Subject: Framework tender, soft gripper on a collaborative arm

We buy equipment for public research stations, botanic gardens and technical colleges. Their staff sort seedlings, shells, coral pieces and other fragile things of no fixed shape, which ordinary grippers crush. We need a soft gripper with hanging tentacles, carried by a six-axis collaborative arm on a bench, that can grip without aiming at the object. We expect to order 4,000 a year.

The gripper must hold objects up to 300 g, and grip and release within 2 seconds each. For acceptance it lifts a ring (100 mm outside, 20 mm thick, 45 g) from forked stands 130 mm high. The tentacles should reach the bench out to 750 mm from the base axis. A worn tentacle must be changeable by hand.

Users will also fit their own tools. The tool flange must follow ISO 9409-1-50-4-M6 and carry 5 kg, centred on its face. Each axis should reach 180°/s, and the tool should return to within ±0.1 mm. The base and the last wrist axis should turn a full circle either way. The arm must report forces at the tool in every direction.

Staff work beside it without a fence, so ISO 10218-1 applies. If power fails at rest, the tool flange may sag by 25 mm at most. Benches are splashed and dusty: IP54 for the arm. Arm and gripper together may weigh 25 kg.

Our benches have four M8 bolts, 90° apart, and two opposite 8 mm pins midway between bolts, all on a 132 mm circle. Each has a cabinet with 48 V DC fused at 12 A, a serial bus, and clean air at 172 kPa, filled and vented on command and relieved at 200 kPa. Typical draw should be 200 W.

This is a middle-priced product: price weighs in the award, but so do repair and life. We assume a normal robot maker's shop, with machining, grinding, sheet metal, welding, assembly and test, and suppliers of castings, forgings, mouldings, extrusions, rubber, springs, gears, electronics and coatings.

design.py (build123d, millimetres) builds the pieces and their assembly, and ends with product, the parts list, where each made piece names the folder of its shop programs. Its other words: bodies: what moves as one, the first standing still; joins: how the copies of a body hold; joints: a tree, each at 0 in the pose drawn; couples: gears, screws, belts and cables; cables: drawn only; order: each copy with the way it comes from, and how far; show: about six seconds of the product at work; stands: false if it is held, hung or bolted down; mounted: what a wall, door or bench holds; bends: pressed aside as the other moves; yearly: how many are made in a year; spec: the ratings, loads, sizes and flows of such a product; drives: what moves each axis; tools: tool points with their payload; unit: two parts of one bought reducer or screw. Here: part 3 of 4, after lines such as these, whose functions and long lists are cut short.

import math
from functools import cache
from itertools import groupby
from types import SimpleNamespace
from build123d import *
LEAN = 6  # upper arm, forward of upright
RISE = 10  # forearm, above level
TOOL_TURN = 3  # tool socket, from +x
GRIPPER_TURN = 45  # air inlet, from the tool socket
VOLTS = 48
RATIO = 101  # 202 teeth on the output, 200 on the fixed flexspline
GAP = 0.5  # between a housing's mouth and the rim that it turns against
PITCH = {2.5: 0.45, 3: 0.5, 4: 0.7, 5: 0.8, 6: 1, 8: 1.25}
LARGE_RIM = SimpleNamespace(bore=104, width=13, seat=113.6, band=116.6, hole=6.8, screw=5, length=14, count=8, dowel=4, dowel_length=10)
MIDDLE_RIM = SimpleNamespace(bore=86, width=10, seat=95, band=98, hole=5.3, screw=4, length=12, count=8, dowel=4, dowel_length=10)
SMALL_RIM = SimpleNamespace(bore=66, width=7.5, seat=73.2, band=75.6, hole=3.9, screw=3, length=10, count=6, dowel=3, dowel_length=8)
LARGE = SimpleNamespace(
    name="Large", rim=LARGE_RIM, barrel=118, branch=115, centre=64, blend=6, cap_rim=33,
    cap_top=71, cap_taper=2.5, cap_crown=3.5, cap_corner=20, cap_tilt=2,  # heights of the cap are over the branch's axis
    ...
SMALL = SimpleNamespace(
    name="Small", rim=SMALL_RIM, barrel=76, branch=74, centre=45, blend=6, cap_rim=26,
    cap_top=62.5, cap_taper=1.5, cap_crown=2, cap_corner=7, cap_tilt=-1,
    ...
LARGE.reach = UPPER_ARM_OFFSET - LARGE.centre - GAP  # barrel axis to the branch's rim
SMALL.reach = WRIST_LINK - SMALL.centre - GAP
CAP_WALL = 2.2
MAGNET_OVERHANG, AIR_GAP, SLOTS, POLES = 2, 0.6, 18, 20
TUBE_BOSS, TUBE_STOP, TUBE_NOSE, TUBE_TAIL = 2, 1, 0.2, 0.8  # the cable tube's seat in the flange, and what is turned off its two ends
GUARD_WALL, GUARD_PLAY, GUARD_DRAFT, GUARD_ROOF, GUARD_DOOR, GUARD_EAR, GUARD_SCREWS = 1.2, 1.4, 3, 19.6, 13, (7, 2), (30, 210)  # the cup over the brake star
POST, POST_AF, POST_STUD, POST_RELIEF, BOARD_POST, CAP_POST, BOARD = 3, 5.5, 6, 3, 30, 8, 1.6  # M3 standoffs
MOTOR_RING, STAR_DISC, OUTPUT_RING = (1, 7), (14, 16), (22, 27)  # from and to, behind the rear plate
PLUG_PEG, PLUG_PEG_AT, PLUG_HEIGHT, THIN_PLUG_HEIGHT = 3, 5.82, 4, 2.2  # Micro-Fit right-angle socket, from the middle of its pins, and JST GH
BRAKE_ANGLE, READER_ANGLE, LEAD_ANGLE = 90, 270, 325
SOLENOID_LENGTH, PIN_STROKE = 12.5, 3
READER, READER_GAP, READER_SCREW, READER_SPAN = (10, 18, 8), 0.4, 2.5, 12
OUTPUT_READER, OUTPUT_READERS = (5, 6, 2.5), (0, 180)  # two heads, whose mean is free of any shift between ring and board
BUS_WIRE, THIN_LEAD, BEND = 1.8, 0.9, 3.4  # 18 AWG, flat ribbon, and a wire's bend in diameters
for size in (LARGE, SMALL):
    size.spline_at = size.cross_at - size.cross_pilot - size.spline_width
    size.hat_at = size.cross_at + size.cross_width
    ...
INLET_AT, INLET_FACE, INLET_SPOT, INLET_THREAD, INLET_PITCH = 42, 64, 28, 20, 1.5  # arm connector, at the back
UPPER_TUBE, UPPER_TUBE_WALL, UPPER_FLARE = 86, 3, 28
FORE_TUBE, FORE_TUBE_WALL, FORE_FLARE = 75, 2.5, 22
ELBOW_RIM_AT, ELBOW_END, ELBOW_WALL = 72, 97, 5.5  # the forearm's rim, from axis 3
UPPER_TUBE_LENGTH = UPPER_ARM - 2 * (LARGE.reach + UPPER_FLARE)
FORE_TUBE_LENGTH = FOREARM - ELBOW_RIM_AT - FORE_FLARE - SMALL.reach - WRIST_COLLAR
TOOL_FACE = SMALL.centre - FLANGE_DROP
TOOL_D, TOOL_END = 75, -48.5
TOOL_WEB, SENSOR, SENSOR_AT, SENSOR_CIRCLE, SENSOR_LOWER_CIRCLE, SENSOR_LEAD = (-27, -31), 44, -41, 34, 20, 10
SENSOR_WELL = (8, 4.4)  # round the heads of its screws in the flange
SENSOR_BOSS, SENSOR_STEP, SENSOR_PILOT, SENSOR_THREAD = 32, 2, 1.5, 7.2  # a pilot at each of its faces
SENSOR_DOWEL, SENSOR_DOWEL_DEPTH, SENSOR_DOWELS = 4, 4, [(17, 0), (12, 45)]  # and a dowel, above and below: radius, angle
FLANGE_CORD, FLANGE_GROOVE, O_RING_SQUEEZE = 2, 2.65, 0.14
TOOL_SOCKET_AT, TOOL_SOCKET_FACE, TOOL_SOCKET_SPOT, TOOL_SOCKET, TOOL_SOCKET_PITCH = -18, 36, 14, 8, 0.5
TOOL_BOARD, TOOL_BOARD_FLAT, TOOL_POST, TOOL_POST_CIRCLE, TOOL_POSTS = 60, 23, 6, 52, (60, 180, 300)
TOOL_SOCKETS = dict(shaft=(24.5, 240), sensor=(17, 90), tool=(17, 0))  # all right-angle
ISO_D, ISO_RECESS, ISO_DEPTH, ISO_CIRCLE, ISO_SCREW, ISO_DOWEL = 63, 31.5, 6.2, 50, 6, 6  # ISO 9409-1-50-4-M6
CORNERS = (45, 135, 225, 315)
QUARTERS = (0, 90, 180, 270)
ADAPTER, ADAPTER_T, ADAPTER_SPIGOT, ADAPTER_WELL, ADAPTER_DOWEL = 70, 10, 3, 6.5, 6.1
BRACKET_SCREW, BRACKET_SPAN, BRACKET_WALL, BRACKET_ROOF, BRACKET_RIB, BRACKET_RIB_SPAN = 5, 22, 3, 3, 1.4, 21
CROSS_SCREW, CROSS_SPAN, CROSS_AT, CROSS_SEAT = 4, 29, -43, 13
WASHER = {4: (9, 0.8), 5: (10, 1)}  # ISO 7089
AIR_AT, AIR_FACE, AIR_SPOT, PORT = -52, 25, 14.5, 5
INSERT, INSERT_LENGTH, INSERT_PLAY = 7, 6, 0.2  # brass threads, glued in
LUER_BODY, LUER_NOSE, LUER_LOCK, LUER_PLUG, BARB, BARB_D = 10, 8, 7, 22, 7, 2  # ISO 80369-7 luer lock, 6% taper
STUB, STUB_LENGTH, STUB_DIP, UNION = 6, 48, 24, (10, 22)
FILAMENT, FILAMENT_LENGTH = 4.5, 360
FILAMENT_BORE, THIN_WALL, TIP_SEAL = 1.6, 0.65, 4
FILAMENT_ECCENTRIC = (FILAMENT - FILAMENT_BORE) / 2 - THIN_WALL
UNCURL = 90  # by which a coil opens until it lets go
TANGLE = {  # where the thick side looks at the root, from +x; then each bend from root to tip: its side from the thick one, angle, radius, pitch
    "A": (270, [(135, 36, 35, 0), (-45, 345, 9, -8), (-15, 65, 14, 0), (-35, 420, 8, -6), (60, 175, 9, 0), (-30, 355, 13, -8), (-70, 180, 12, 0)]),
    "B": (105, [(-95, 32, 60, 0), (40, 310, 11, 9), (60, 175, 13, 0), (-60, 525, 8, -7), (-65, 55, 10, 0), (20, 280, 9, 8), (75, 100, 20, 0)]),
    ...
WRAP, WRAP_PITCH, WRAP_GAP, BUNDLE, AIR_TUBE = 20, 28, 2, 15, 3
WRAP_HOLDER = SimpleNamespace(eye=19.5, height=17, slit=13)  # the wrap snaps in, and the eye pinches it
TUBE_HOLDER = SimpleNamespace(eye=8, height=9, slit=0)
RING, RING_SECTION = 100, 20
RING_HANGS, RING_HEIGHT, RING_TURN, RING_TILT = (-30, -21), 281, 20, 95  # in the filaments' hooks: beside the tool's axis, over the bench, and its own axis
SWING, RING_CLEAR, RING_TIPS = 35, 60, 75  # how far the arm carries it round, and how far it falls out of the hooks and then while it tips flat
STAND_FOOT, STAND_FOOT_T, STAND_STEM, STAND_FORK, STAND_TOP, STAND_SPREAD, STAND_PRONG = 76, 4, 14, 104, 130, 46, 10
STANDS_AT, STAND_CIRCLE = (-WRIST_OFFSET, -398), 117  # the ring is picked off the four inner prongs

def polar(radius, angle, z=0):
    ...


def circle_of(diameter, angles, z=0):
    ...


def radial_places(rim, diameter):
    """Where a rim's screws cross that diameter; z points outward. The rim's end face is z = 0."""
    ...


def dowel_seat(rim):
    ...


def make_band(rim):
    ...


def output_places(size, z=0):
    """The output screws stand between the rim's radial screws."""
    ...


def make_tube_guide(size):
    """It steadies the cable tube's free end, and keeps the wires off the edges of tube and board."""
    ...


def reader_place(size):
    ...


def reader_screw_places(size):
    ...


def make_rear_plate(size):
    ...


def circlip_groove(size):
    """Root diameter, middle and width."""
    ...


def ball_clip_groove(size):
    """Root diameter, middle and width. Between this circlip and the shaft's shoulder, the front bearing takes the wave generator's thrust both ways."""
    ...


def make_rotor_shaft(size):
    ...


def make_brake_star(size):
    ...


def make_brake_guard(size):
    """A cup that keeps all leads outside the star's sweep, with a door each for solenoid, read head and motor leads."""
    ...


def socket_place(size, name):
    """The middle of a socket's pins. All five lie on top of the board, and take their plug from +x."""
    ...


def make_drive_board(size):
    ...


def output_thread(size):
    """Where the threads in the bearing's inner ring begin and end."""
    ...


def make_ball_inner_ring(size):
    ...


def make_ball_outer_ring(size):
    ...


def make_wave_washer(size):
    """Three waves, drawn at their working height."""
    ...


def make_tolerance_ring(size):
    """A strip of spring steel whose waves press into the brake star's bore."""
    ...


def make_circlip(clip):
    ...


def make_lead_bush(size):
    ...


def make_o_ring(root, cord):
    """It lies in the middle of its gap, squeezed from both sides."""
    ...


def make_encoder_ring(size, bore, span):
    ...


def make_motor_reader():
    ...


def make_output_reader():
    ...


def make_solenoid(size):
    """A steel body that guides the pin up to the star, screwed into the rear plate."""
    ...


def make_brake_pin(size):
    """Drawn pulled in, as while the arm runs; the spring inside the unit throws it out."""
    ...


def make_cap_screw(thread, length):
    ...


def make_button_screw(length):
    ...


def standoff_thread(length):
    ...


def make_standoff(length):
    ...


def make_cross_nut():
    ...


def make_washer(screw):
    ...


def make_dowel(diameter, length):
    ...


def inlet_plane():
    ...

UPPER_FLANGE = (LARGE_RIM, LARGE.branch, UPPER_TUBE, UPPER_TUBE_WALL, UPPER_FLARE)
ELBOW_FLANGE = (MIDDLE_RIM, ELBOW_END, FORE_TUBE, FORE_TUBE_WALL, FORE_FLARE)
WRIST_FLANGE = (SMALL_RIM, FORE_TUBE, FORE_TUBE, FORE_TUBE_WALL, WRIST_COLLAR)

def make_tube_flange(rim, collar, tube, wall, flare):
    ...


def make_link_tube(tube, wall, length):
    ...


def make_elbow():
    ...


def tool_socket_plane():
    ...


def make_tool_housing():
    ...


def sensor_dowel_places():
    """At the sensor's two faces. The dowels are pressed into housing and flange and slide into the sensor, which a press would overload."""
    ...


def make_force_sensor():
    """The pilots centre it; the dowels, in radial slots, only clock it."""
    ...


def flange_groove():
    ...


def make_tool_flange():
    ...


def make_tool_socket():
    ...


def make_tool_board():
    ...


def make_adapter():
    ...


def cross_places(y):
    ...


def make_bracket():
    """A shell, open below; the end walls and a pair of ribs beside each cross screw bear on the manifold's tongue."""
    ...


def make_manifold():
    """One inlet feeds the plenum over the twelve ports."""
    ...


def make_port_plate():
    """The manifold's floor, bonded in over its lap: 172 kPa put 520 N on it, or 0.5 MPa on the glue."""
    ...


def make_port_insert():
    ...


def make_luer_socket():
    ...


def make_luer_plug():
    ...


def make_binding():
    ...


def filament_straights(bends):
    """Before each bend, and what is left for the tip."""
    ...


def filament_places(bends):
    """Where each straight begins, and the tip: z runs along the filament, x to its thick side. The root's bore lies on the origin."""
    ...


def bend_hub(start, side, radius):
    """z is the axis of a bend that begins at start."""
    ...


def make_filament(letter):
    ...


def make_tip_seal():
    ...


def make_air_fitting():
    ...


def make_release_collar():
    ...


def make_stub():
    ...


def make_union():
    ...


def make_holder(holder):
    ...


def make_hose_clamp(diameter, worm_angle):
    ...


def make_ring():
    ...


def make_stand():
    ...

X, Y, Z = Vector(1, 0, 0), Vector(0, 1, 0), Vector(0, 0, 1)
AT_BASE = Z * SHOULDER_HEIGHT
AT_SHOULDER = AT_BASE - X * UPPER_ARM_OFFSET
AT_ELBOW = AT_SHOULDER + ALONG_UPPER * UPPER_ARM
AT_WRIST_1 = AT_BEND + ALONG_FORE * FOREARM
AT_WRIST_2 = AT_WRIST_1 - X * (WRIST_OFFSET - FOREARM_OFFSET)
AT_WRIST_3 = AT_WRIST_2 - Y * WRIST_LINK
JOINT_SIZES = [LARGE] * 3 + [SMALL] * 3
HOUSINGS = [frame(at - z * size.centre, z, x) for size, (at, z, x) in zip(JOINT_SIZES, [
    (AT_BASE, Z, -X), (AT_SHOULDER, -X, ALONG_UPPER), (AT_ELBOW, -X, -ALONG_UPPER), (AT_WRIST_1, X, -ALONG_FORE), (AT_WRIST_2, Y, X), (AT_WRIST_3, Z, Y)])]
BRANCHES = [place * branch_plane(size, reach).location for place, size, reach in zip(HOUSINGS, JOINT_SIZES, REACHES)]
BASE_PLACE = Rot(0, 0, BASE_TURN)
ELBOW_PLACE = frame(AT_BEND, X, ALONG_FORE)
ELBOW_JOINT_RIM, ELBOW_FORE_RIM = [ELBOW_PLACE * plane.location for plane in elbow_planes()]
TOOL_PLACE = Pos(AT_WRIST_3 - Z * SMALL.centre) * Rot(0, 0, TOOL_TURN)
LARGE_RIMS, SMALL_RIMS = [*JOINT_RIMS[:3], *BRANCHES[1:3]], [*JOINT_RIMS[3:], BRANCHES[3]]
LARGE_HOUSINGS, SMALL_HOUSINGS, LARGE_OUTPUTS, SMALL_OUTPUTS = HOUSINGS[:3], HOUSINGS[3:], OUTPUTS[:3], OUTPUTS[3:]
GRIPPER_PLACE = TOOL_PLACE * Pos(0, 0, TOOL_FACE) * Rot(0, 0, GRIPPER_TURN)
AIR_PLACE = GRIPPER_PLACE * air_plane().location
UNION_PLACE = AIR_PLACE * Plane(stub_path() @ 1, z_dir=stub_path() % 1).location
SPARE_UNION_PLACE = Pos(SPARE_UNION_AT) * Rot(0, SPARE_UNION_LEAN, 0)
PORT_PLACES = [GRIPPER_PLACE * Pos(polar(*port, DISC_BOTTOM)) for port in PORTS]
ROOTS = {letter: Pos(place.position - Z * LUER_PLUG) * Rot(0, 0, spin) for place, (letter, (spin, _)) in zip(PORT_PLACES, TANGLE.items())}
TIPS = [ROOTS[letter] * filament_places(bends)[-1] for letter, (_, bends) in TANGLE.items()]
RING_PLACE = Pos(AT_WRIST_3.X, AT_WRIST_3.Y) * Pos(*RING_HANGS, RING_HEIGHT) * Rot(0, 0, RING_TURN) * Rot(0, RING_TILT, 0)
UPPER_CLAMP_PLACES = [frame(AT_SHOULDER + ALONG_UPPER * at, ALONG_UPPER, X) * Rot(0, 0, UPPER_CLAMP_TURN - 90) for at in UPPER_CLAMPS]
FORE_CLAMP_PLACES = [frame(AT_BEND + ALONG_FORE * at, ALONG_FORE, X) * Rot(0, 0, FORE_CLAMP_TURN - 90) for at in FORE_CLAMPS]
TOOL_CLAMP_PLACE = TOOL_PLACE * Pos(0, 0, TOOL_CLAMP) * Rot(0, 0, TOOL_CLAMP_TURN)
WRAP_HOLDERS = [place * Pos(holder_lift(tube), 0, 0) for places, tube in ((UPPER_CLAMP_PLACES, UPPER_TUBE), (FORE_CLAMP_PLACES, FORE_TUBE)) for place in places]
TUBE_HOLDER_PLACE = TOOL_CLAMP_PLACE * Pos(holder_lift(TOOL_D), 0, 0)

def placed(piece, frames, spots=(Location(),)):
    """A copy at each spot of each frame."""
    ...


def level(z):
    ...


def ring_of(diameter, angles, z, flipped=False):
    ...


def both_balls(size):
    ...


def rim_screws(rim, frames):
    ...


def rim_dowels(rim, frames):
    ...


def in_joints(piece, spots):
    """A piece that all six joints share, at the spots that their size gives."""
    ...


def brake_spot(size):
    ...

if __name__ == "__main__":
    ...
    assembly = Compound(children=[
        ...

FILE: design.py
        *placed(make_rotor_shaft(SMALL), SMALL_HOUSINGS),  # Small rotor shaft
        *placed(make_ball_inner_ring(SMALL), SMALL_HOUSINGS, both_balls(SMALL)),  # Small rotor bearing inner
        *placed(make_ball_outer_ring(SMALL), SMALL_HOUSINGS, both_balls(SMALL)),  # Small rotor bearing outer
        *placed(make_circlip(SMALL.ball_clip), SMALL_HOUSINGS, level(SMALL.front_ball - SMALL.ball_clip.thick)),  # Small bearing circlip
        *placed(make_wave_washer(SMALL), SMALL_HOUSINGS, level(SMALL.rear_ball + SMALL.ball_width)),  # Small wave washer
        *placed(make_rear_plate(SMALL), SMALL_HOUSINGS),  # Small rear plate
        *placed(make_lead_bush(SMALL), SMALL_HOUSINGS, ring_of(SMALL.lead_circle, [LEAD_ANGLE], SMALL.deck)),  # Small lead bush
        *placed(make_encoder_ring(SMALL, SMALL.hub_seat, MOTOR_RING), SMALL_HOUSINGS),  # Small motor encoder ring
        *placed(make_tolerance_ring(SMALL), SMALL_HOUSINGS),  # Small tolerance ring
        *placed(make_brake_star(SMALL), SMALL_HOUSINGS),  # Small brake star
        *placed(make_circlip(SMALL.circlip), SMALL_HOUSINGS, level(SMALL.deck + STAR_DISC[1])),  # Small circlip
        *placed(make_solenoid(SMALL), SMALL_HOUSINGS, brake_spot(SMALL)),  # Small brake solenoid
        *placed(make_brake_pin(SMALL), SMALL_HOUSINGS, brake_spot(SMALL)),  # Small brake pin
        *placed(make_brake_guard(SMALL), SMALL_HOUSINGS, level(SMALL.deck)),  # Small brake guard
        *placed(make_encoder_ring(SMALL, SMALL.tube - TUBE_TAIL, OUTPUT_RING), SMALL_OUTPUTS),  # Small output encoder ring
        *placed(make_drive_board(SMALL), SMALL_HOUSINGS, level(SMALL.board_at)),  # Small drive board
        *placed(make_tube_guide(SMALL), SMALL_HOUSINGS),  # Small tube guide

        *in_joints(make_cap_screw(POST, 10), lambda size: ring_of(size.post_circle, size.plate_screws, size.deck)),  # Plate screw
        *in_joints(make_motor_reader(), lambda size: [reader_place(size)]),  # Motor reader
        *in_joints(make_cap_screw(READER_SCREW, 12), lambda size: [place * Pos(0, 0, READER[2]) for place in reader_screw_places(size)]),  # Reader screw
        *in_joints(make_output_reader(), lambda size: [Rot(0, 0, angle - 90) * Pos(0, size.reader_at, size.board_at) for angle in OUTPUT_READERS]),  # Output reader
        *in_joints(make_button_screw(6), lambda size: ring_of(size.guard_circle, GUARD_SCREWS, size.deck + GUARD_EAR[1])),  # Guard screw
        *in_joints(make_standoff(BOARD_POST), lambda size: ring_of(size.post_circle, size.posts, size.deck)),  # Board post
        *in_joints(make_standoff(CAP_POST), lambda size: ring_of(size.post_circle, size.posts, size.board_at + BOARD)),  # Cap post
        *in_joints(make_button_screw(6), lambda size: ring_of(size.post_circle, size.posts, size.cap_seat + CAP_WALL)),  # Cap screw

        *placed(make_tube_flange(*UPPER_FLANGE), BRANCHES[1:3]),  # Upper arm flange
        BRANCHES[1] * Pos(0, 0, UPPER_FLARE) * make_link_tube(UPPER_TUBE, UPPER_TUBE_WALL, UPPER_TUBE_LENGTH),  # Upper arm tube-1
        ELBOW_PLACE * make_elbow(),  # Elbow-1
        ELBOW_FORE_RIM * make_tube_flange(*ELBOW_FLANGE),  # Elbow flange-1
        ELBOW_FORE_RIM * Pos(0, 0, FORE_FLARE) * make_link_tube(FORE_TUBE, FORE_TUBE_WALL, FORE_TUBE_LENGTH),  # Forearm tube-1
        BRANCHES[3] * make_tube_flange(*WRIST_FLANGE),  # Wrist flange-1
        *rim_dowels(LARGE_RIM, LARGE_RIMS),  # Large rim dowel
        *rim_dowels(MIDDLE_RIM, [ELBOW_FORE_RIM]),  # Large rim dowel
        *rim_dowels(SMALL_RIM, SMALL_RIMS),  # Small rim dowel
        *rim_screws(LARGE_RIM, LARGE_RIMS),  # Large rim screw
        *rim_screws(MIDDLE_RIM, [ELBOW_FORE_RIM]),  # Middle rim screw
        *rim_screws(SMALL_RIM, SMALL_RIMS),  # Small rim screw
        *placed(make_band(LARGE_RIM), LARGE_RIMS),  # Large band
        ELBOW_FORE_RIM * make_band(MIDDLE_RIM),  # Middle band-1
        *placed(make_band(SMALL_RIM), SMALL_RIMS),  # Small band

        TOOL_PLACE * make_tool_housing(),  # Tool housing-1
        TOOL_PLACE * make_force_sensor(),  # Force sensor-1
        *placed(make_dowel(SENSOR_DOWEL, 2 * SENSOR_DOWEL_DEPTH), [TOOL_PLACE * Pos(0, 0, -SENSOR_DOWEL_DEPTH)], sensor_dowel_places()),  # Sensor dowel
        *placed(make_cap_screw(4, 10), [TOOL_PLACE], ring_of(SENSOR_CIRCLE, CORNERS, TOOL_WEB[0]) + ring_of(SENSOR_LOWER_CIRCLE, QUARTERS, TOOL_FACE + ISO_DEPTH + SENSOR_WELL[1], True)),  # Sensor screw
        TOOL_PLACE * make_tool_flange(),  # Tool flange-1
        TOOL_PLACE * Pos(0, 0, flange_groove()[1]) * make_o_ring(flange_groove()[0], FLANGE_CORD),  # Flange seal-1
        TOOL_PLACE * tool_socket_plane().location * make_tool_socket(),  # Tool socket-1
        *placed(make_standoff(TOOL_POST), [TOOL_PLACE], ring_of(TOOL_POST_CIRCLE, TOOL_POSTS, TOOL_WEB[0])),  # Tool post
        TOOL_PLACE * Pos(0, 0, TOOL_WEB[0] + TOOL_POST) * make_tool_board(),  # Tool board-1
        *placed(make_button_screw(5), [TOOL_PLACE], ring_of(TOOL_POST_CIRCLE, TOOL_POSTS, TOOL_WEB[0] + TOOL_POST + BOARD)),  # Tool board screw

        TOOL_PLACE * Pos(ISO_CIRCLE / 2, 0, TOOL_FACE - 7) * make_dowel(ISO_DOWEL, 12),  # Dowel-1
        GRIPPER_PLACE * make_adapter(),  # Adapter-1
        *placed(make_cap_screw(ISO_SCREW, 10), [GRIPPER_PLACE], ring_of(ISO_CIRCLE, QUARTERS, ADAPTER_WELL - ADAPTER_T, True)),  # Flange screw
        GRIPPER_PLACE * make_bracket(),  # Bracket-1
        *placed(make_washer(BRACKET_SCREW), [GRIPPER_PLACE], ring_of(BRACKET_SPAN, (0, 180), -ADAPTER_T - BRACKET_ROOF, True)),  # Bracket washer
        *placed(make_cap_screw(BRACKET_SCREW, 12), [GRIPPER_PLACE], ring_of(BRACKET_SPAN, (0, 180), -ADAPTER_T - BRACKET_ROOF - WASHER[BRACKET_SCREW][1], True)),  # Bracket screw
        GRIPPER_PLACE * make_manifold(),  # Manifold-1
        GRIPPER_PLACE * make_port_plate(),  # Port plate-1
        *placed(make_port_insert(), [*PORT_PLACES, AIR_PLACE * Rot(180, 0, 0)]),  # Port insert
        *placed(make_washer(CROSS_SCREW), [GRIPPER_PLACE, GRIPPER_PLACE * Rot(0, 0, 180)], cross_places(CROSS_SEAT)),  # Cross washer
        *placed(make_cap_screw(CROSS_SCREW, 35), [GRIPPER_PLACE], cross_places(CROSS_SEAT + WASHER[CROSS_SCREW][1])),  # Cross screw
        *placed(make_cross_nut(), [GRIPPER_PLACE * Rot(0, 0, 180)], cross_places(CROSS_SEAT + WASHER[CROSS_SCREW][1])),  # Cross nut
        AIR_PLACE * make_air_fitting(),  # Air fitting-1
        AIR_PLACE * make_release_collar(),  # Release collar-1
        AIR_PLACE * make_stub(),  # Supply stub-1
        *placed(make_union(), [UNION_PLACE, SPARE_UNION_PLACE]),  # Union
        *placed(make_luer_socket(), PORT_PLACES),  # Luer socket
        *placed(make_luer_plug(), PORT_PLACES),  # Luer plug
        *placed(make_binding(), ROOTS.values(), [Pos(FILAMENT_ECCENTRIC, 0)]),  # Root binding
        ROOTS["A"] * make_filament("A"),  # Filament A-1
        ROOTS["B"] * make_filament("B"),  # Filament B-1
        ROOTS["C"] * make_filament("C"),  # Filament C-1
        ROOTS["D"] * make_filament("D"),  # Filament D-1
        ROOTS["E"] * make_filament("E"),  # Filament E-1
        ROOTS["F"] * make_filament("F"),  # Filament F-1
        ROOTS["G"] * make_filament("G"),  # Filament G-1
        ROOTS["H"] * make_filament("H"),  # Filament H-1
        ROOTS["I"] * make_filament("I"),  # Filament I-1
        ROOTS["J"] * make_filament("J"),  # Filament J-1
        ROOTS["K"] * make_filament("K"),  # Filament K-1
        ROOTS["L"] * make_filament("L"),  # Filament L-1
        *placed(make_tip_seal(), TIPS, level(-TIP_SEAL)),  # Tip seal

        *placed(make_hose_clamp(UPPER_TUBE, 100), UPPER_CLAMP_PLACES),  # Upper arm clamp
        *placed(make_hose_clamp(FORE_TUBE, 80), FORE_CLAMP_PLACES),  # Forearm clamp
        TOOL_CLAMP_PLACE * make_hose_clamp(TOOL_D, 185),  # Tool clamp-1
        *placed(make_holder(WRAP_HOLDER), WRAP_HOLDERS),  # Wrap holder
        TUBE_HOLDER_PLACE * make_holder(TUBE_HOLDER),  # Tube holder-1
        RING_PLACE * make_ring(),  # Ring-1
        *placed(make_stand(), [Pos(*STANDS_AT) * Rot(0, 0, angle) * Pos(-STAND_CIRCLE / 2, 0) for angle in CORNERS]),  # Stand
    ])


# ================================================================ the product
AXES = ["base", "shoulder", "elbow", "wrist 1", "wrist 2", "wrist 3"]
AXIS_WAYS = [Z, X, X, X, Y, Z]
AXIS_POINTS = [AT_BASE, AT_SHOULDER, AT_ELBOW, AT_WRIST_1, AT_WRIST_2, AT_WRIST_3]
AXIS_ANGLES = [0, LEAN - 90, 90 - LEAN - RISE, RISE - 90, -90, TOOL_TURN + GRIPPER_TURN]
LINKS = ["foot", "turret", "upper arm", "forearm", "first wrist link", "second wrist link", "tool"]
HOUSING_LINK = [LINKS[k] for k in (1, 2, 2, 3, 4, 5)]
OUTPUT_LINK = [LINKS[k] for k in (0, 1, 3, 4, 5, 6)]
HOUSING_NAMES = ["Large housing-1", "Large housing-2", "Large housing-3", "Small housing-1", "Long housing-1", "Small housing-2"]
SHARED = {"Plate screw": 3, "Motor reader": 1, "Reader screw": 2, "Output reader": 2, "Guard screw": 2, "Board post": 3, "Cap post": 3, "Cap screw": 3}
# Each rim: its sizes, its number among its kind, its place, the piece that it is cut in, and its link.
RIMS = {
    "base": (LARGE_RIM, 0, LARGE_RIMS[0], "Base-1", "foot"),
    "shoulder": (LARGE_RIM, 1, LARGE_RIMS[1], HOUSING_NAMES[0], "turret"),
    "elbow": (LARGE_RIM, 2, LARGE_RIMS[2], "Elbow-1", "forearm"),
    "upper arm foot": (LARGE_RIM, 3, LARGE_RIMS[3], HOUSING_NAMES[1], "upper arm"),
    "upper arm head": (LARGE_RIM, 4, LARGE_RIMS[4], HOUSING_NAMES[2], "upper arm"),
    "forearm foot": (MIDDLE_RIM, 0, ELBOW_FORE_RIM, "Elbow-1", "forearm"),
    "wrist 1": (SMALL_RIM, 0, SMALL_RIMS[0], HOUSING_NAMES[4], "first wrist link"),
    "wrist 2": (SMALL_RIM, 1, SMALL_RIMS[1], HOUSING_NAMES[5], "second wrist link"),
    "wrist 3": (SMALL_RIM, 2, SMALL_RIMS[2], "Tool housing-1", "tool"),
    "forearm head": (SMALL_RIM, 3, SMALL_RIMS[3], HOUSING_NAMES[3], "forearm"),
}
TUBE_FLANGES = {"upper arm foot": "Upper arm flange-1", "upper arm head": "Upper arm flange-2", "forearm foot": "Elbow flange-1", "forearm head": "Wrist flange-1"}
FILAMENTS = dict(enumerate(TANGLE, 1))


def copies(piece, count, block=0):
    return [f"{piece}-{block * count + n + 1}" for n in range(count)]


def parts(joint, *roles):
    """The copies that play these roles in one joint."""
    size = JOINT_SIZES[joint]
    counts = {"output screw": size.output_screws, "gear screw": size.gear_count, "winding": 2, "rotor bearing inner": 2, "rotor bearing outer": 2}
    return [name for role in roles for name in (copies(role, SHARED[role], joint) if role in SHARED else copies(f"{size.name} {role}", counts.get(role, 1), joint % 3))]


def part(joint, role):
    return parts(joint, role)[0]


def rim_parts(name):
    """A rim's screws and its band."""
    rim, number = RIMS[name][:2]
    kind = "Large" if rim is LARGE_RIM else "Middle" if rim is MIDDLE_RIM else "Small"
    return copies(f"{kind} rim screw", rim.count, number), f"{kind} band-{number + 1}"


def rim_dowel(name):
    """The middle rim has the large rims' dowel."""
    rim, number = RIMS[name][:2]
    return f"Small rim dowel-{number + 1}" if rim is SMALL_RIM else f"Large rim dowel-{number + 1 + len(LARGE_RIMS) * (rim is MIDDLE_RIM)}"

def spigot_of(name):
    """The piece that enters a rim."""
    return part(AXES.index(name), "output flange") if name in AXES else TUBE_FLANGES[name]


def spot(place, at):
    return [round(v, 3) for v in (place * Pos(*at)).position]


def way(place, direction=(0, 0, 1)):
    return [round(v, 5) for v in ((place * Pos(*direction)).position - place.position).normalized()]


def made(name, material, finish, **more):
    return {name: {"folder": name.lower().replace(" ", "_"), "material": material, "finish": finish, **more}}


def bought(name, sold_as, material=None, finish=None, grams=None, **more):
    return {name: {"bought": sold_as, **{key: value for key, value in dict(material=material, finish=finish, grams=grams).items() if value}, **more}}


def thread(male, d, start, end, pitch=None):
    return {"male": male, "d": d, "pitch": pitch or PITCH[d], "from": list(start), "to": list(end)}


def standoff(name, length):
    return bought(name, f"male-female hexagon standoff M3 x {length} + 6, 5.5 across flats, brass", "brass", "brass", round(0.22 * length, 1),
                  threads=[thread(True, POST, (0, 0, -0.75), (0, 0, -POST_STUD)), thread(False, POST, (0, 0, length), (0, 0, length - standoff_thread(length)))])


CASTING, DIE_CASTING, BAR, GREY, BRIGHT, BLUE = "aluminium A356", "aluminium A380", "aluminium 6061-T6", "#85817f paint", "aluminium", "#b3cdec plastic"


def joint_pieces(size, series, winding, grams):
    name, (face, floor), motor, clip = size.name, output_thread(size), f"{size.stator} x {size.stack}", size.circlip
    gear = f"strain wave reducer, hollow hat component set {size.gear}, {series}, {RATIO} to 1, {size.gear_rated} N m at 2000 rpm, {size.gear_average} N m average"
    cross = f"crossed roller bearing for strain wave gears {size.cross_bore} x {size.cross} x {size.cross_width}, bolted"
    stator = f"frameless torque motor stator {motor}, {VOLTS} V, {size.torque} N m, {winding}, {size.motor_rpm} rpm"
    solenoid = f"spring-applied locking pin {size.pin} with pull solenoid {size.solenoid} x {SOLENOID_LENGTH}, M{size.stud} stud, 12 V, 2 W, stroke {PIN_STROKE}"
    return {
        **made(f"{name} housing", DIE_CASTING, GREY),
        **made(f"{name} cap", "ASA", BLUE),
        **made(f"{name} gasket", "foam", "#85817f rubber"),  # closed-cell EPDM
        **made(f"{name} band", "rubber EPDM", "black rubber"),
        **made(f"{name} output flange", "aluminium 7075-T6", BRIGHT),
        **made(f"{name} cable tube", BAR, BRIGHT),
        **made(f"{name} front plate", BAR, BRIGHT),
        **made(f"{name} rear plate", BAR, BRIGHT),
        **made(f"{name} rotor shaft", "alloy steel 42CrMo4", "ground steel"),
        **made(f"{name} brake star", "alloy steel 42CrMo4", "blackened steel"),
        **made(f"{name} drive board", "FR4", "green"),
        **made(f"{name} tube guide", "PA6", "white plastic"),
        **made(f"{name} brake guard", "PA6", "white plastic"),
        **bought(f"{name} gap seal", f"rotary shaft seal {size.track} x {size.gap_seal} x {size.gap_seal_width}, type G, nbr", "rubber NBR", "black rubber", grams[10]),
        **bought(f"{name} brake solenoid", solenoid, "steel", "zinc steel", grams[9], threads=[thread(True, size.stud, (0, 0, 0), (0, 0, -size.stud_length))]),
        **bought(f"{name} brake pin", solenoid, "hardened steel", "steel", size.pin - 3),
        **bought(f"{name} rim dowel", f"ISO2338 {size.rim.dowel}x{size.rim.dowel_length}"),
        **bought(f"{name} output screw", f"ISO4762 M{size.screw}x{size.output_length}"),
        **bought(f"{name} gear screw", f"ISO4762 M{size.screw}x{size.gear_length}"),
        **bought(f"{name} rim screw", f"ISO10642 M{size.rim.screw}x{size.rim.length}"),
        **bought(f"{name} circular spline", gear, "cast iron", "grey steel", grams[0]),
        **bought(f"{name} flexspline", gear, "alloy steel", "bright steel", grams[1]),
        **bought(f"{name} wave generator", gear, "bearing steel", "bright steel", grams[2]),
        **bought(f"{name} output bearing inner", cross, "bearing steel", "ground steel", grams[3],
                 threads=[thread(False, size.screw, (x, y, face), (x, y, floor)) for x, y, _ in output_places(size)]),
        **bought(f"{name} output bearing outer", cross, "bearing steel", "ground steel", grams[4]),
        **bought(f"{name} shaft seal", f"rotary shaft seal {size.ball_bore} x {size.seal} x {size.seal_width}, type G, nbr", "rubber NBR", "black rubber", 2),
        **bought(f"{name} nose seal", f"rotary shaft seal {size.hub_seat} x {size.nose_seal} x {size.seal_width}, type G, nbr", "rubber NBR", "black rubber", 2),
        **bought(f"{name} stator", stator, "laminated silicon steel", "steel", grams[5]),
        **bought(f"{name} winding", stator, "copper, potted", "copper", grams[6]),
        **bought(f"{name} rotor", f"frameless torque motor rotor {motor}, {POLES} poles", "steel ring with neodymium magnets", "nickel", grams[7]),
        **bought(f"{name} rotor bearing inner", f"BEARING {size.ball}"),
        **bought(f"{name} rotor bearing outer", f"BEARING {size.ball}"),
        **bought(f"{name} lead bush", f"flanged cable bush for a {size.lead_hole} hole", "PA6", "white plastic", 0.2),
        **bought(f"{name} wave washer", f"wave spring washer for bearing {size.ball}, {size.ball_d - 0.4} x {size.washer[0]} x {size.washer[1]}, free height {size.washer[3]}", "spring steel", "bright steel", flexible=True),
        **bought(f"{name} tolerance ring", f"tolerance ring for a {size.hub_seat} shaft, 8 wide, slips at {size.slip} N m", "spring steel", "bright steel", 1.5),
        **bought(f"{name} circlip", f"shaft circlip DIN 471 {size.hub_seat} x {clip.thick}, groove {clip.groove} x {circlip_groove(size)[2]:.1f}", "spring steel", "blackened spring steel", flexible=True),
        **bought(f"{name} bearing circlip", f"shaft circlip DIN 471 {size.ball_bore} x {size.ball_clip.thick}, groove {size.ball_clip.groove} x {ball_clip_groove(size)[2]:.1f}", "spring steel",
                 "blackened spring steel", flexible=True),
        **bought(f"{name} motor encoder ring", f"magnetic pole ring {size.encoder} x {size.hub_seat} H7, absolute", "steel with a rubber magnet rim", "black", grams[8]),
        **bought(f"{name} output encoder ring", f"magnetic pole ring {size.encoder} x {size.tube - TUBE_TAIL} H7, absolute", "steel with a rubber magnet face", "black", grams[8]),
    }


def all_pieces():
    fitting = "push-in pneumatic fitting M5, 6 mm tube, straight, 10 bar"
    nose = -LUER_BODY - LUER_NOSE
    return {
        **made("Base", CASTING, BRIGHT),
        **made("Base cover", "aluminium 5052-H32", BRIGHT),
        **bought("Cover screw", "ISO7380 M3x8"),
        **bought("Arm connector", "circular connector M23, 6 pins, M20 panel thread, 48 V, 28 A", "brass", "nickel", 55, threads=[thread(True, INLET_THREAD, (0, 0, 0), (0, 0, -12), INLET_PITCH)]),
        **joint_pieces(LARGE, "high-torque series", "wound in delta, 21 A", (180, 95, 150, 430, 350, 291, 85, 191, 30, 18, 7)),
        **joint_pieces(SMALL, "standard series", "wound in star, 4.4 A", (40, 25, 35, 130, 135, 69, 22, 49, 12, 7, 3)),
        **made("Long housing", DIE_CASTING, GREY),
        **bought("Plate screw", "ISO4762 M3x10"),
        **bought("Motor reader", "magnetic encoder read head, absolute 14 bit, SPI, 3.3 V", "PBT", "black plastic", 3),
        **bought("Reader screw", "ISO4762 M2.5x12"),
        **bought("Output reader", "magnetic encoder read head for boards, absolute 18 bit, 3.3 V", "epoxy", "black plastic", 0.4),
        **bought("Guard screw", "ISO7380 M3x6"),
        **standoff("Board post", BOARD_POST),
        **standoff("Cap post", CAP_POST),
        **bought("Cap screw", "sealing button head screw M3 x 6, O-ring under the head", "stainless steel", "steel", 0.5, threads=[thread(True, POST, (0, 0, 0), (0, 0, -6))]),
        **made("Upper arm flange", BAR, BRIGHT),
        **made("Upper arm tube", BAR, BRIGHT),
        **made("Elbow", CASTING, GREY),
        **made("Elbow flange", BAR, BRIGHT),
        **made("Forearm tube", BAR, BRIGHT),
        **made("Wrist flange", BAR, BRIGHT),
        **made("Middle band", "rubber EPDM", "black rubber"),
        **bought("Middle rim screw", f"ISO10642 M{MIDDLE_RIM.screw}x{MIDDLE_RIM.length}"),
        **made("Tool housing", BAR, BRIGHT),
        **made("Tool flange", "aluminium 7075-T6", BRIGHT),
        **made("Tool board", "FR4", "green"),
        **bought("Force sensor", "six-axis force and torque sensor 44 x 10, 3.3 V, 500 N overload", "stainless steel", "steel", 90,
                 threads=[thread(False, 4, (x, y, z), (x, y, z - SENSOR_THREAD)) for x, y, z in circle_of(SENSOR_CIRCLE, CORNERS, TOOL_WEB[1])]
                 + [thread(False, 4, (x, y, z), (x, y, z + SENSOR_THREAD + 1)) for x, y, z in circle_of(SENSOR_LOWER_CIRCLE, QUARTERS, SENSOR_AT)]),
        **bought("Sensor dowel", f"ISO2338 {SENSOR_DOWEL}x{2 * SENSOR_DOWEL_DEPTH}"),
        **bought("Sensor screw", "ISO4762 M4x10"),
        **bought("Flange seal", f"ORING {int(flange_groove()[0])}x{FLANGE_CORD}"),
        **bought("Tool socket", "circular connector M8 A, 8 pins, panel, with dust cap, 30 V, 1.5 A", "brass", "nickel", 6, threads=[thread(True, TOOL_SOCKET, (0, 0, 0), (0, 0, -7), TOOL_SOCKET_PITCH)]),
        **standoff("Tool post", TOOL_POST),
        **bought("Tool board screw", "ISO7380 M3x5"),
        **bought("Dowel", "ISO2338 6x12"),
        **made("Adapter", BAR, "black anodised"),
        **bought("Flange screw", "ISO4762 M6x10"),
        **made("Bracket", "ABS", "#ece9e0 plastic"),
        **bought("Bracket washer", "ISO7089 M5"),
        **bought("Bracket screw", "ISO4762 M5x12"),
        **made("Manifold", "PC", "#c4b9b4 plastic"),
        **made("Port plate", "PC", "#c4b9b4 plastic"),
        **bought("Port insert", f"threaded insert M5, {INSERT} x {INSERT_LENGTH}, for gluing", "brass", "brass", 0.9, threads=[thread(False, PORT, (0, 0, 0), (0, 0, INSERT_LENGTH))]),
        **bought("Cross washer", "ISO7089 M4"),
        **bought("Cross screw", "ISO4762 M4x35", finish="zinc steel"),
        **bought("Cross nut", "ISO10511 M4"),
        **bought("Air fitting", fitting, "brass", "nickel", 10.8, threads=[thread(True, PORT, (0, 0, 0), (0, 0, -4))]),
        **bought("Release collar", fitting, "acetal", "black plastic", 0.3),
        **bought("Supply stub", "polyurethane air tube 6 x 4", "TPU", "clear", 1.3, tube=STUB),
        **bought("Union", "push-in reducing union, 6 to 3 mm tube, 10 bar", "PBT", "black plastic", 3),
        **bought("Luer socket", "luer lock socket, M5 thread, with sealant", "brass", "nickel", 5,
                 threads=[thread(True, PORT, (0, 0, 0), (0, 0, 5)), thread(True, LUER_LOCK, (0, 0, -LUER_BODY), (0, 0, nose), 2.5)]),
        **bought("Luer plug", "luer lock plug with barb for 1.6 mm bore", "PA6", "white plastic", 0.7, threads=[thread(False, LUER_LOCK, (0, 0, -LUER_BODY - 1), (0, 0, nose - GAP), 2.5)]),
        **bought("Root binding", "cotton twine 0.6 mm", "cotton twine", "#efe8d8 fabric", 0.1),
        **{name: entry for letter in TANGLE for name, entry in made(f"Filament {letter}", "silicone", "#c9505c rubber", tube=FILAMENT).items()},
        **bought("Tip seal", "one-part silicone adhesive, cured in place", "silicone", "#c9505c rubber"),
        **bought("Upper arm clamp", "worm drive hose clamp 80 to 100, 9 wide", "stainless steel", "steel", 24, flexible=True),
        **bought("Forearm clamp", "worm drive hose clamp 70 to 90, 9 wide", "stainless steel", "steel", 22, flexible=True),
        **bought("Tool clamp", "worm drive hose clamp 60 to 80, 9 wide", "stainless steel", "steel", 22, flexible=True),
        **made("Wrap holder", "PA6", "black plastic"),
        **made("Tube holder", "PA6", "black plastic"),
        **bought("Ring", f"test ring {RING} x {RING_SECTION}", "PLA", "black plastic", 45, prop=True),
        **bought("Stand", f"forked test stand, {STAND_TOP} high", "PLA", "black plastic", 35, prop=True),
    }


def all_bodies():
    bodies = {link: [] for link in LINKS}
    bodies["foot"] += ["Base-1", "Base cover-1", "Arm connector-1", *copies("Cover screw", 4), *copies("Stand", 4)]
    bodies["upper arm"] += ["Upper arm tube-1", *copies("Upper arm flange", 2), *copies("Upper arm clamp", 2), *copies("Wrap holder", 2)]
    bodies["forearm"] += ["Elbow-1", "Elbow flange-1", "Forearm tube-1", "Wrist flange-1", *copies("Forearm clamp", 2), *copies("Wrap holder", 2, 1)]
    counts = {"Tool housing": 1, "Force sensor": 1, "Sensor screw": 8, "Sensor dowel": 2, "Tool flange": 1, "Flange seal": 1, "Tool socket": 1, "Tool post": 3, "Tool board": 1, "Tool board screw": 3,
              "Dowel": 1, "Adapter": 1, "Flange screw": 4, "Bracket": 1, "Bracket washer": 2, "Bracket screw": 2, "Manifold": 1, "Port plate": 1, "Port insert": 13, "Cross washer": 4,
              "Cross screw": 2, "Cross nut": 2, "Air fitting": 1, "Release collar": 1, "Supply stub": 1, "Union": 2, "Luer socket": 12, "Luer plug": 12, "Root binding": 12,
              "Tool clamp": 1, "Tube holder": 1, **{f"Filament {letter}": 1 for letter in TANGLE}}
    bodies["tool"] += [name for piece, count in counts.items() for name in copies(piece, count)]
    for name, (*_, link) in RIMS.items():
        screws, band = rim_parts(name)
        bodies[link] += [*screws, rim_dowel(name), band]
    for k, axis in enumerate(AXES):
        bodies[HOUSING_LINK[k]] += [HOUSING_NAMES[k], *parts(k, "cap", "gasket", "gap seal", "flexspline", "output bearing outer", "gear screw", "front plate", "shaft seal", "stator", "winding", "rotor bearing outer",
                                                             "wave washer", "rear plate", "lead bush", "drive board", "tube guide", "brake solenoid", "brake guard", *SHARED)]
        bodies[OUTPUT_LINK[k]] += parts(k, "output flange", "nose seal", "cable tube", "output screw", "circular spline", "output bearing inner", "output encoder ring")
        bodies[f"{axis} rotor"] = parts(k, "rotor shaft", "rotor", "wave generator", "rotor bearing inner", "bearing circlip", "motor encoder ring", "tolerance ring", "brake star", "circlip")
        bodies[f"{axis} brake pin"] = parts(k, "brake pin")
    return {**bodies, **{f"tip {n}": [f"Tip seal-{n}"] for n in FILAMENTS}, "load": ["Ring-1"]}


def curl_joint(n, letter):
    """Air winds a filament up, and venting unwinds it. All its coils open together; the joint lies in the first, which is the hook where it passes through the ring"""
    _, bends = TANGLE[letter]
    place, straight, (side, angle, radius, _) = next(stretch for stretch in zip(filament_places(bends), filament_straights(bends), bends) if stretch[2][1] > 90)
    hub = ROOTS[letter] * bend_hub(place * Pos(0, 0, straight), side, radius)
    return {"name": f"curl {n}", "type": "hinge", "on": "tool", "moves": f"tip {n}", "at": spot(hub, (0, 0, 0)), "axis": way(hub), "range": [-min(angle // 2, UNCURL), 0], "flexes": f"Filament {letter}-1"}


def all_joints():
    # No axis has a stop. The elbow's links meet about 160 degrees from straight, and bench and air bundle allow less than these ranges; the controller keeps within them.
    joints = [{"name": axis, "type": "hinge", "on": LINKS[k], "moves": LINKS[k + 1], "at": list(AXIS_POINTS[k]), "axis": list(AXIS_WAYS[k]), "range": [-360 - AXIS_ANGLES[k], 360 - AXIS_ANGLES[k]]}
              for k, axis in enumerate(AXES)]
    for k, (axis, size) in enumerate(zip(AXES, JOINT_SIZES)):
        joints.append({"name": f"{axis} rotor", "type": "hinge", "on": HOUSING_LINK[k], "moves": f"{axis} rotor", "at": list(AXIS_POINTS[k]), "axis": list(AXIS_WAYS[k])})
        joints.append({"name": f"{axis} brake", "type": "slide", "on": HOUSING_LINK[k], "moves": f"{axis} brake pin", "at": spot(HOUSINGS[k] * brake_spot(size)[0], (0, 0, SOLENOID_LENGTH)),
                       "axis": way(HOUSINGS[k]), "range": [0, PIN_STROKE]})
    curls = [curl_joint(n, letter) for n, letter in FILAMENTS.items()]
    # The ring only hangs in the filaments' hooks; when they are vented it falls out, and tips flat on the stands.
    return [*joints, *curls, {"name": "ring", "type": "turn-slide", "on": "tool", "moves": "load", "at": spot(RING_PLACE, (0, 0, 0)), "axis": [0, 0, -1], "about": way(RING_PLACE, (0, -1, 0)),
                              "range": {"slide": [0, RING_CLEAR + RING_TIPS], "turn": [0, RING_TILT]}, "loose": True,
                              "after": {**{curl["name"]: curl["range"][0] for curl in curls}, "ring.slide": RING_CLEAR + RING_TIPS}}]


def all_joins():
    # Screws in metal get medium threadlocker, which also seals them. Rim spigots, base cover and both connectors go in with sealing paste
    joins = [[RIMS[name][3], rim_parts(name)[1], "press"] for name in RIMS]  # the bands are stretched on
    for k in range(len(AXES)):
        shaft, front, ring = [part(k, role) for role in ("rotor shaft", "rotor bearing outer", "tolerance ring")]
        joins += [[part(k, "stator"), HOUSING_NAMES[k], "glue"], [part(k, "rotor"), shaft, "glue"], [part(k, "gasket"), HOUSING_NAMES[k], "glue"], [part(k, "gap seal"), HOUSING_NAMES[k], "press"],
                  [part(k, "cable tube"), part(k, "output flange"), "press"], [part(k, "output encoder ring"), part(k, "cable tube"), "press"],
                  [front, part(k, "front plate"), "glue"], [part(k, "shaft seal"), part(k, "front plate"), "press"], [part(k, "nose seal"), part(k, "output flange"), "press"],
                  [part(k, "lead bush"), part(k, "rear plate"), "glue"], [part(k, "tube guide"), part(k, "drive board"), "glue"], [part(k, "circlip"), shaft, "snap"],
                  [part(k, "bearing circlip"), shaft, "snap"]]
        joins += [[name, shaft, "press"] for name in parts(k, "rotor bearing inner", "wave generator", "motor encoder ring")]
        joins += [[name, part(k, "drive board"), "solder"] for name in parts(k, "Output reader")]
        joins += [[ring, shaft, "press"], [part(k, "brake star"), ring, "press"]]  # the star slips when the pin catches a running rotor, and so spares the gear
    joins += [[flange, "Upper arm tube-1", "glue"] for flange in copies("Upper arm flange", 2)] + [[flange, "Forearm tube-1", "glue"] for flange in ("Elbow flange-1", "Wrist flange-1")]
    joins += [["Dowel-1", "Adapter-1", "glue"], ["Supply stub-1", "Air fitting-1", "press"], ["Supply stub-1", "Union-1", "press"]]  # grab rings hold the stub
    joins += [[rim_dowel(name), spigot_of(name), "press"] for name in RIMS] + [["Sensor dowel-1", "Tool housing-1", "press"], ["Sensor dowel-2", "Tool flange-1", "press"]]
    joins += [[insert, "Port plate-1", "glue"] for insert in copies("Port insert", 12)] + [[name, "Manifold-1", "glue"] for name in ("Port plate-1", "Port insert-13")]
    for n, letter in FILAMENTS.items():
        filament = f"Filament {letter}-1"
        joins += [[filament, f"Luer plug-{n}", "press"], [f"Root binding-{n}", filament, "tie"], [f"Tip seal-{n}", filament, "glue"]]
    for clamp, link, holder in CLAMPS:
        joins += [[clamp, link, "clamp"], [clamp, holder, "clamp"]]
    return joins


CLAMPS = [("Upper arm clamp-1", "Upper arm tube-1", "Wrap holder-1"), ("Upper arm clamp-2", "Upper arm tube-1", "Wrap holder-2"), ("Forearm clamp-1", "Forearm tube-1", "Wrap holder-3"),
          ("Forearm clamp-2", "Forearm tube-1", "Wrap holder-4"), ("Tool clamp-1", "Tool housing-1", "Tube holder-1")]


# ---------------------------------------------------------------- order of assembly
def put(names, place=None, direction=(0, 0, 1), travel=40):
    names = [names] if isinstance(names, str) else names
    return {"put": names} if place is None else {"put": names, "from": way(place, direction), "travel": travel}


def laid(names, how):
    return {"put": [names] if isinstance(names, str) else names, "in_place": how}


def group(name, steps, *arrival):
    return [{"group": name, "steps": steps}, put(f"@{name}", *arrival)]


BACK, FRONT = (0, 0, 1), (0, 0, -1)


def dowel_step(name):
    rim, _, place, *_ = RIMS[name]
    return put(rim_dowel(name), place * dowel_seat(rim), BACK, rim.dowel_length)


def rim_steps(name):
    (rim, _, place, *_), (screws, band) = RIMS[name], rim_parts(name)
    return [put(screw, place * radial, BACK, rim.length + 2) for screw, radial in zip(screws, radial_places(rim, rim.seat))] + [laid(band, "opened")]


def joint_steps(k):
    """One joint, built on the bench: motor and gear from the mouth, brake, encoders and board from the rear.
    The shaft's other end stands on an anvil while wave generator, motor encoder ring, tolerance ring and brake star are pressed on, so that the bearings feel none of it.
    With the gear screws only snug and a ring gauge holding the circular spline on its bearing, the rotor is turned until the front plate has centred itself; then they are tightened.
    Both encoder rings are pressed against a shoulder, and come off with a puller."""
    here, axis, long = HOUSINGS[k], AXES[k], 2 * JOINT_SIZES[k].centre
    bearings = list(zip(parts(k, "rotor bearing inner"), parts(k, "rotor bearing outer")))
    rotor = [put(part(k, "rotor shaft")), put(part(k, "rotor"), here, FRONT, 70), put(list(bearings[0]), here, FRONT, 45), put(part(k, "bearing circlip"), here, FRONT, 45),
             put(list(bearings[1]), here, BACK, 35)]
    plate = [put(part(k, "front plate")), put(part(k, "shaft seal"), here, FRONT, 10)]
    output = [put(part(k, "output flange")), put(part(k, "nose seal"), here, BACK, 20), put(part(k, "cable tube"), here, BACK, 25), dowel_step(axis)]
    return [put(HOUSING_NAMES[k]), put(parts(k, "stator", "winding"), here, FRONT, 70), put(part(k, "rear plate"), here, BACK, 70), put(parts(k, "Plate screw"), here, BACK, 70),
            put(part(k, "wave washer"), here, FRONT, long), *group(f"{axis} rotor", rotor, here, FRONT, long), *group(f"{axis} front plate", plate, here, FRONT, 50),
            put(part(k, "flexspline"), here, FRONT, 45), put(parts(k, "output bearing inner", "output bearing outer"), here, FRONT, 45),
            put(part(k, "wave generator"), here, FRONT, 20),
            *[put(parts(k, *roles), here, BACK, 60) for roles in (["motor encoder ring"], ["lead bush"], ["Motor reader"], ["Reader screw"], ["brake solenoid", "brake pin"], ["tolerance ring"], ["brake star"], ["circlip"])],
            put(part(k, "circular spline"), here, FRONT, 20), put(parts(k, "gear screw"), here, FRONT, 55), put(part(k, "gap seal"), here, FRONT, 10),
            *group(f"{axis} output", output, here, FRONT, long), put(parts(k, "output screw"), here, FRONT, 35),
            *[put(parts(k, *roles), here, BACK, 60) for roles in (["brake guard"], ["Guard screw"], ["output encoder ring"], ["Board post"])],
            *group(f"{axis} board", [put(part(k, "drive board")), put(parts(k, "Output reader", "tube guide"), here, FRONT, 5)], here, BACK, 40), put(parts(k, "Cap post"), here, BACK, 30)]


def joint_on(k, rim):
    """Joint k goes onto the link before it, and the screws and band of that rim follow."""
    return [*group(f"{AXES[k]} joint", joint_steps(k), RIMS[rim][2], BACK if rim == AXES[k] and k < 2 else FRONT, 30), *rim_steps(rim)]


def all_steps():
    # The link tubes' flanges are bonded in a jig that clocks them by their dowels.
    # The bus lead through a cable tube belongs to its joint: it is threaded, given its second plug and tested on the bench. In the arm only whole plugs are passed, through branch and bite, and set from above.
    world, tool, hand = Location(), TOOL_PLACE, GRIPPER_PLACE
    base = [put("Base-1"), put("Arm connector-1", BASE_PLACE, (0, 1, 0), 20), put("Base cover-1", world, FRONT, 10), put(copies("Cover screw", 4), world, FRONT, 15)]
    upper_arm = [put("Upper arm tube-1"), put("Upper arm flange-1", BRANCHES[1], FRONT, 30), put("Upper arm flange-2", BRANCHES[2], FRONT, 30),
                 dowel_step("upper arm foot"), dowel_step("upper arm head"), *joint_on(2, "upper arm head"),
                 *group("shoulder joint", joint_steps(1), BRANCHES[1], FRONT, 30), *rim_steps("upper arm foot")]
    forearm = [put("Forearm tube-1"), put("Elbow flange-1", ELBOW_FORE_RIM, FRONT, 30), put("Wrist flange-1", BRANCHES[3], FRONT, 30), dowel_step("forearm foot"), dowel_step("forearm head"),
               put("Elbow-1", ELBOW_FORE_RIM, FRONT, 20), *rim_steps("forearm foot"), *joint_on(3, "forearm head")]
    flange = [put("Tool flange-1"), put("Sensor dowel-2", tool, BACK, 10), laid("Flange seal-1", "opened")]
    tool_end = [put("Tool housing-1"), put("Sensor dowel-1", tool, FRONT, 25), put("Force sensor-1", tool, FRONT, 25), put(copies("Sensor screw", 4), tool, BACK, 40),
                *group("tool flange", flange, tool, FRONT, 15), put(copies("Sensor screw", 4, 1), tool, FRONT, 25),
                put(copies("Tool post", 3), tool, BACK, 40), put("Tool board-1", tool, BACK, 30), put(copies("Tool board screw", 3), tool, BACK, 30), put("Tool socket-1", tool, (1, 0, 0), 15)]
    manifold = [put("Manifold-1"), put("Port plate-1", hand, FRONT, 10), put(copies("Port insert", 12), hand, FRONT, 10), put("Port insert-13", AIR_PLACE, BACK, 10),
                put(copies("Luer socket", 12), hand, FRONT, 10), put(["Air fitting-1", "Release collar-1"], AIR_PLACE, BACK, 10)]
    steps = [*group("base", base), *joint_on(0, "base"),
             *group("upper arm", upper_arm, RIMS["shoulder"][2], BACK, 30), *rim_steps("shoulder"),
             *group("forearm", forearm, RIMS["elbow"][2], FRONT, 30), *rim_steps("elbow"), *joint_on(4, "wrist 1"), *joint_on(5, "wrist 2"),
             *group("tool end", tool_end, tool, FRONT, 20), *rim_steps("wrist 3")]
    for k, here in enumerate(HOUSINGS):
        steps += [laid(part(k, "gasket"), "opened"), *[put(parts(k, role), here, BACK, 70) for role in ("cap", "Cap screw")]]
    steps += [*group("adapter", [put("Adapter-1"), put("Dowel-1", hand, BACK, 12)], hand, FRONT, 15), put(copies("Flange screw", 4), hand, FRONT, 25), put("Bracket-1", hand, FRONT, 10),
              put(copies("Bracket washer", 2), hand, FRONT, 35), put(copies("Bracket screw", 2), hand, FRONT, 55), *group("manifold", manifold, hand, FRONT, 30),
              put(copies("Cross washer", 2), hand, (0, 1, 0), 5), put(copies("Cross screw", 2), hand, (0, 1, 0), 40), put(copies("Cross washer", 2, 1), hand, (0, -1, 0), 12),
              put(copies("Cross nut", 2), hand, (0, -1, 0), 12), put("Supply stub-1", AIR_PLACE, BACK, 20), put("Union-1", UNION_PLACE, BACK, 12),
              put("Union-2", SPARE_UNION_PLACE, BACK, 12)]
    steps += [put(copies("Luer plug", 12), hand, FRONT, 15), put("Ring-1", world, FRONT, 10)]
    for n, letter in FILAMENTS.items():  # they go on vented and limp, and tangle only under air
        steps += [laid(f"Filament {letter}-1", "threaded"), laid(f"Root binding-{n}", "wound"), laid(f"Tip seal-{n}", "poured")]
    for (clamp, _, holder), place in zip(CLAMPS, [*WRAP_HOLDERS, TUBE_HOLDER_PLACE]):
        steps += [put(holder, place, (1, 0, 0), 10), laid(clamp, "threaded")]
    return [*steps, put(copies("Stand", 4), world, BACK, 10)]


# ---------------------------------------------------------------- cables
def stop(link, place, at, direction):
    return [link, spot(place, at), way(place, direction)]


def backward(stops):
    return [[link, at, [-v for v in direction]] for link, at, direction in reversed(stops)]


def shaft_run(k, side):
    """Out of a joint's cable tube, in whose length the wires twist, through its guide, into the socket that lies on top of its board."""
    size, link, here = JOINT_SIZES[k], HOUSING_LINK[k], HOUSINGS[k]
    (radius, angle), y, bend, height = size.shaft_socket, side * (BUS_WIRE + 0.2), BEND * BUS_WIRE, size.board_at + BOARD + PLUG_HEIGHT
    turned = here * Rot(0, 0, angle - 180)
    return [stop(link, turned, (0, y, height - bend), BACK), *[stop(link, turned, (-out, y, height), (-1, 0, 0)) for out in (bend, radius)]]


def tube_mouth(k, side):
    size = JOINT_SIZES[k]
    return [stop(OUTPUT_LINK[k], HOUSINGS[k], (0, side * (BUS_WIRE + 0.2), size.tube_at), BACK)]


def over_rim(k, name, wire, height, side=0):
    """From a socket on top of a joint's board to its rim, and down past it."""
    size, link = JOINT_SIZES[k], HOUSING_LINK[k]
    here, back, bend, across = HOUSINGS[k] * socket_place(size, name), size.leads[name][3], BEND * wire, side * (wire + 0.2)
    top = size.board_at + BOARD + height
    return [*[stop(link, here, (out, across, top), (1, 0, 0)) for out in (0, back - bend)], *[stop(link, here, (back, across, z), FRONT) for z in (top - bend, size.deck + GUARD_ROOF)]]


def branch_run(k, side):
    """From the socket on a joint's board, outside the brake guard and through the window, onto the axis of its branch."""
    size, link, here = JOINT_SIZES[k], HOUSING_LINK[k], HOUSINGS[k]
    across, bend = side * (BUS_WIRE + 0.2), BEND * BUS_WIRE
    wall = size.reach - size.rim.width - TUBE_BOSS - bend
    return [*over_rim(k, "branch", BUS_WIRE, PLUG_HEIGHT, side), *[stop(link, here, (wall, across, z), FRONT) for z in (size.deck - 2, size.centre + bend)],
            stop(link, here, (wall + bend, across, size.centre), (1, 0, 0))]


def bus_runs(side):
    """The seven legs of one bus wire, from the arm connector to the tool board."""
    inlet, across, bend = BASE_PLACE * inlet_plane().location, side * (BUS_WIRE + 0.2), BEND * BUS_WIRE
    (radius, angle), height = TOOL_SOCKETS["shaft"], TOOL_WEB[0] + TOOL_POST + BOARD + PLUG_HEIGHT
    through_elbow = [stop("forearm", ELBOW_PLACE, (16, across, -16), (1, 0, 1)), stop("forearm", ELBOW_PLACE, (ELBOW_RIM_AT, across, 0), (1, 0, 0))]
    turned = TOOL_PLACE * Rot(0, 0, angle - 180)
    to_tool = [stop("tool", turned, (0, across, height + bend), FRONT), *[stop("tool", turned, (-out, across, height), (-1, 0, 0)) for out in (bend, radius)]]
    return [[stop("foot", inlet, (across, 0, -12), FRONT), *tube_mouth(0, side), *shaft_run(0, side)],
            branch_run(0, side) + shaft_run(1, side),
            branch_run(1, side) + backward(branch_run(2, -side)),
            backward(tube_mouth(2, side) + shaft_run(2, side)) + through_elbow + backward(branch_run(3, side)),
            backward(shaft_run(3, side)) + backward(branch_run(4, side)),
            backward(shaft_run(4, side)) + backward(branch_run(5, side)),
            backward(shaft_run(5, side)) + to_tool]


def joint_leads(k):
    """Three phases, the brake lead and the encoder lead: out through the guard's doors, up outside it, and over the board's rim to their sockets."""
    # A large motor brings two leads to each phase, drawn as one
    size, link, here, leads = JOINT_SIZES[k], HOUSING_LINK[k], HOUSINGS[k], []
    for side, colour in zip((-1, 0, 1), ("red", "white", "black")):
        at = Vector(polar(size.lead_circle / 2, LEAD_ANGLE)) + Vector(polar(side * (size.phase_wire + 0.1), LEAD_ANGLE + 90))
        start = [stop(link, here, at + Z * z, BACK) for z in (size.stack_at + size.stack + size.winding, size.deck + 1)]
        leads.append((size.phase_wire, colour, start + backward(over_rim(k, "motor", size.phase_wire, size.motor_plug_height, side))))
    coil, head = Vector(polar(size.pin_circle / 2, BRAKE_ANGLE, size.deck + 5)), (reader_place(size) * Pos(READER[0] / 2, 0, READER[2] / 2)).position
    for name, colour, start, skin in (("brake", "black", coil, size.solenoid / 2), ("encoder", "grey", head, 0)):
        below = Vector(polar(*size.leads[name][:2], start.Z))
        outward, bend = (below - start).normalized(), BEND * THIN_LEAD
        run = [*[stop(link, here, at, outward) for at in (start + outward * skin, below - outward * bend)], stop(link, here, below + Z * bend, BACK)]
        leads.append((THIN_LEAD, colour, run + backward(over_rim(k, name, THIN_LEAD, THIN_PLUG_HEIGHT))))
    return leads


def tool_leads():
    height, bend = TOOL_WEB[0] + TOOL_POST + BOARD + THIN_PLUG_HEIGHT, BEND * THIN_LEAD
    sensor = [((0, 2, TOOL_WEB[1]), BACK), ((0, 2, height - bend), BACK), ((0, 2 + bend, height), (0, 1, 0)), ((0, TOOL_SOCKETS["sensor"][0], height), (0, 1, 0))]
    socket = [((TOOL_SOCKET_FACE - 7, 0, TOOL_SOCKET_AT), (-1, 0, 0)), ((TOOL_SOCKETS["tool"][0], 0, height), (-1, 0, 0))]
    return [(THIN_LEAD, "grey", [stop("tool", TOOL_PLACE, *point) for point in run]) for run in (sensor, socket)]


def flowing(stops):
    """Stops without a direction take that from the stop before to the stop after."""
    points = [Vector(*entry[1]) for entry in stops]
    ways = [(points[min(k + 1, len(points) - 1)] - points[max(k - 1, 0)]).normalized() for k in range(len(points))]
    return [entry if len(entry) == 3 else stop(entry[0], Location(), entry[1], course) for entry, course in zip(stops, ways)]


def wrap_runs(stops):
    """The bundle of tubes, and the turns of the wrap round it. Each turn is drawn as a ring, and where the wrap passes from link to link as a plain length"""
    ends = []
    for link, run in groupby(stops, lambda entry: entry[0]):
        _, points, courses = zip(*run)
        path = Spline(*map(tuple, points), tangents=list(map(tuple, courses)))
        turns, gap = round(path.length / WRAP_PITCH), WRAP_GAP / path.length
        ends += [stop(link, Location(), path @ along, path % along) for k in range(turns + 1) for along in (k / turns * (1 - gap), k / turns * (1 - gap) + gap)]
    return [(BUNDLE, "#dfe6d2", ends[::2]), *[(WRAP, "black", ends[k:k + 2]) for k in range(1, len(ends) - 1, 2)]]
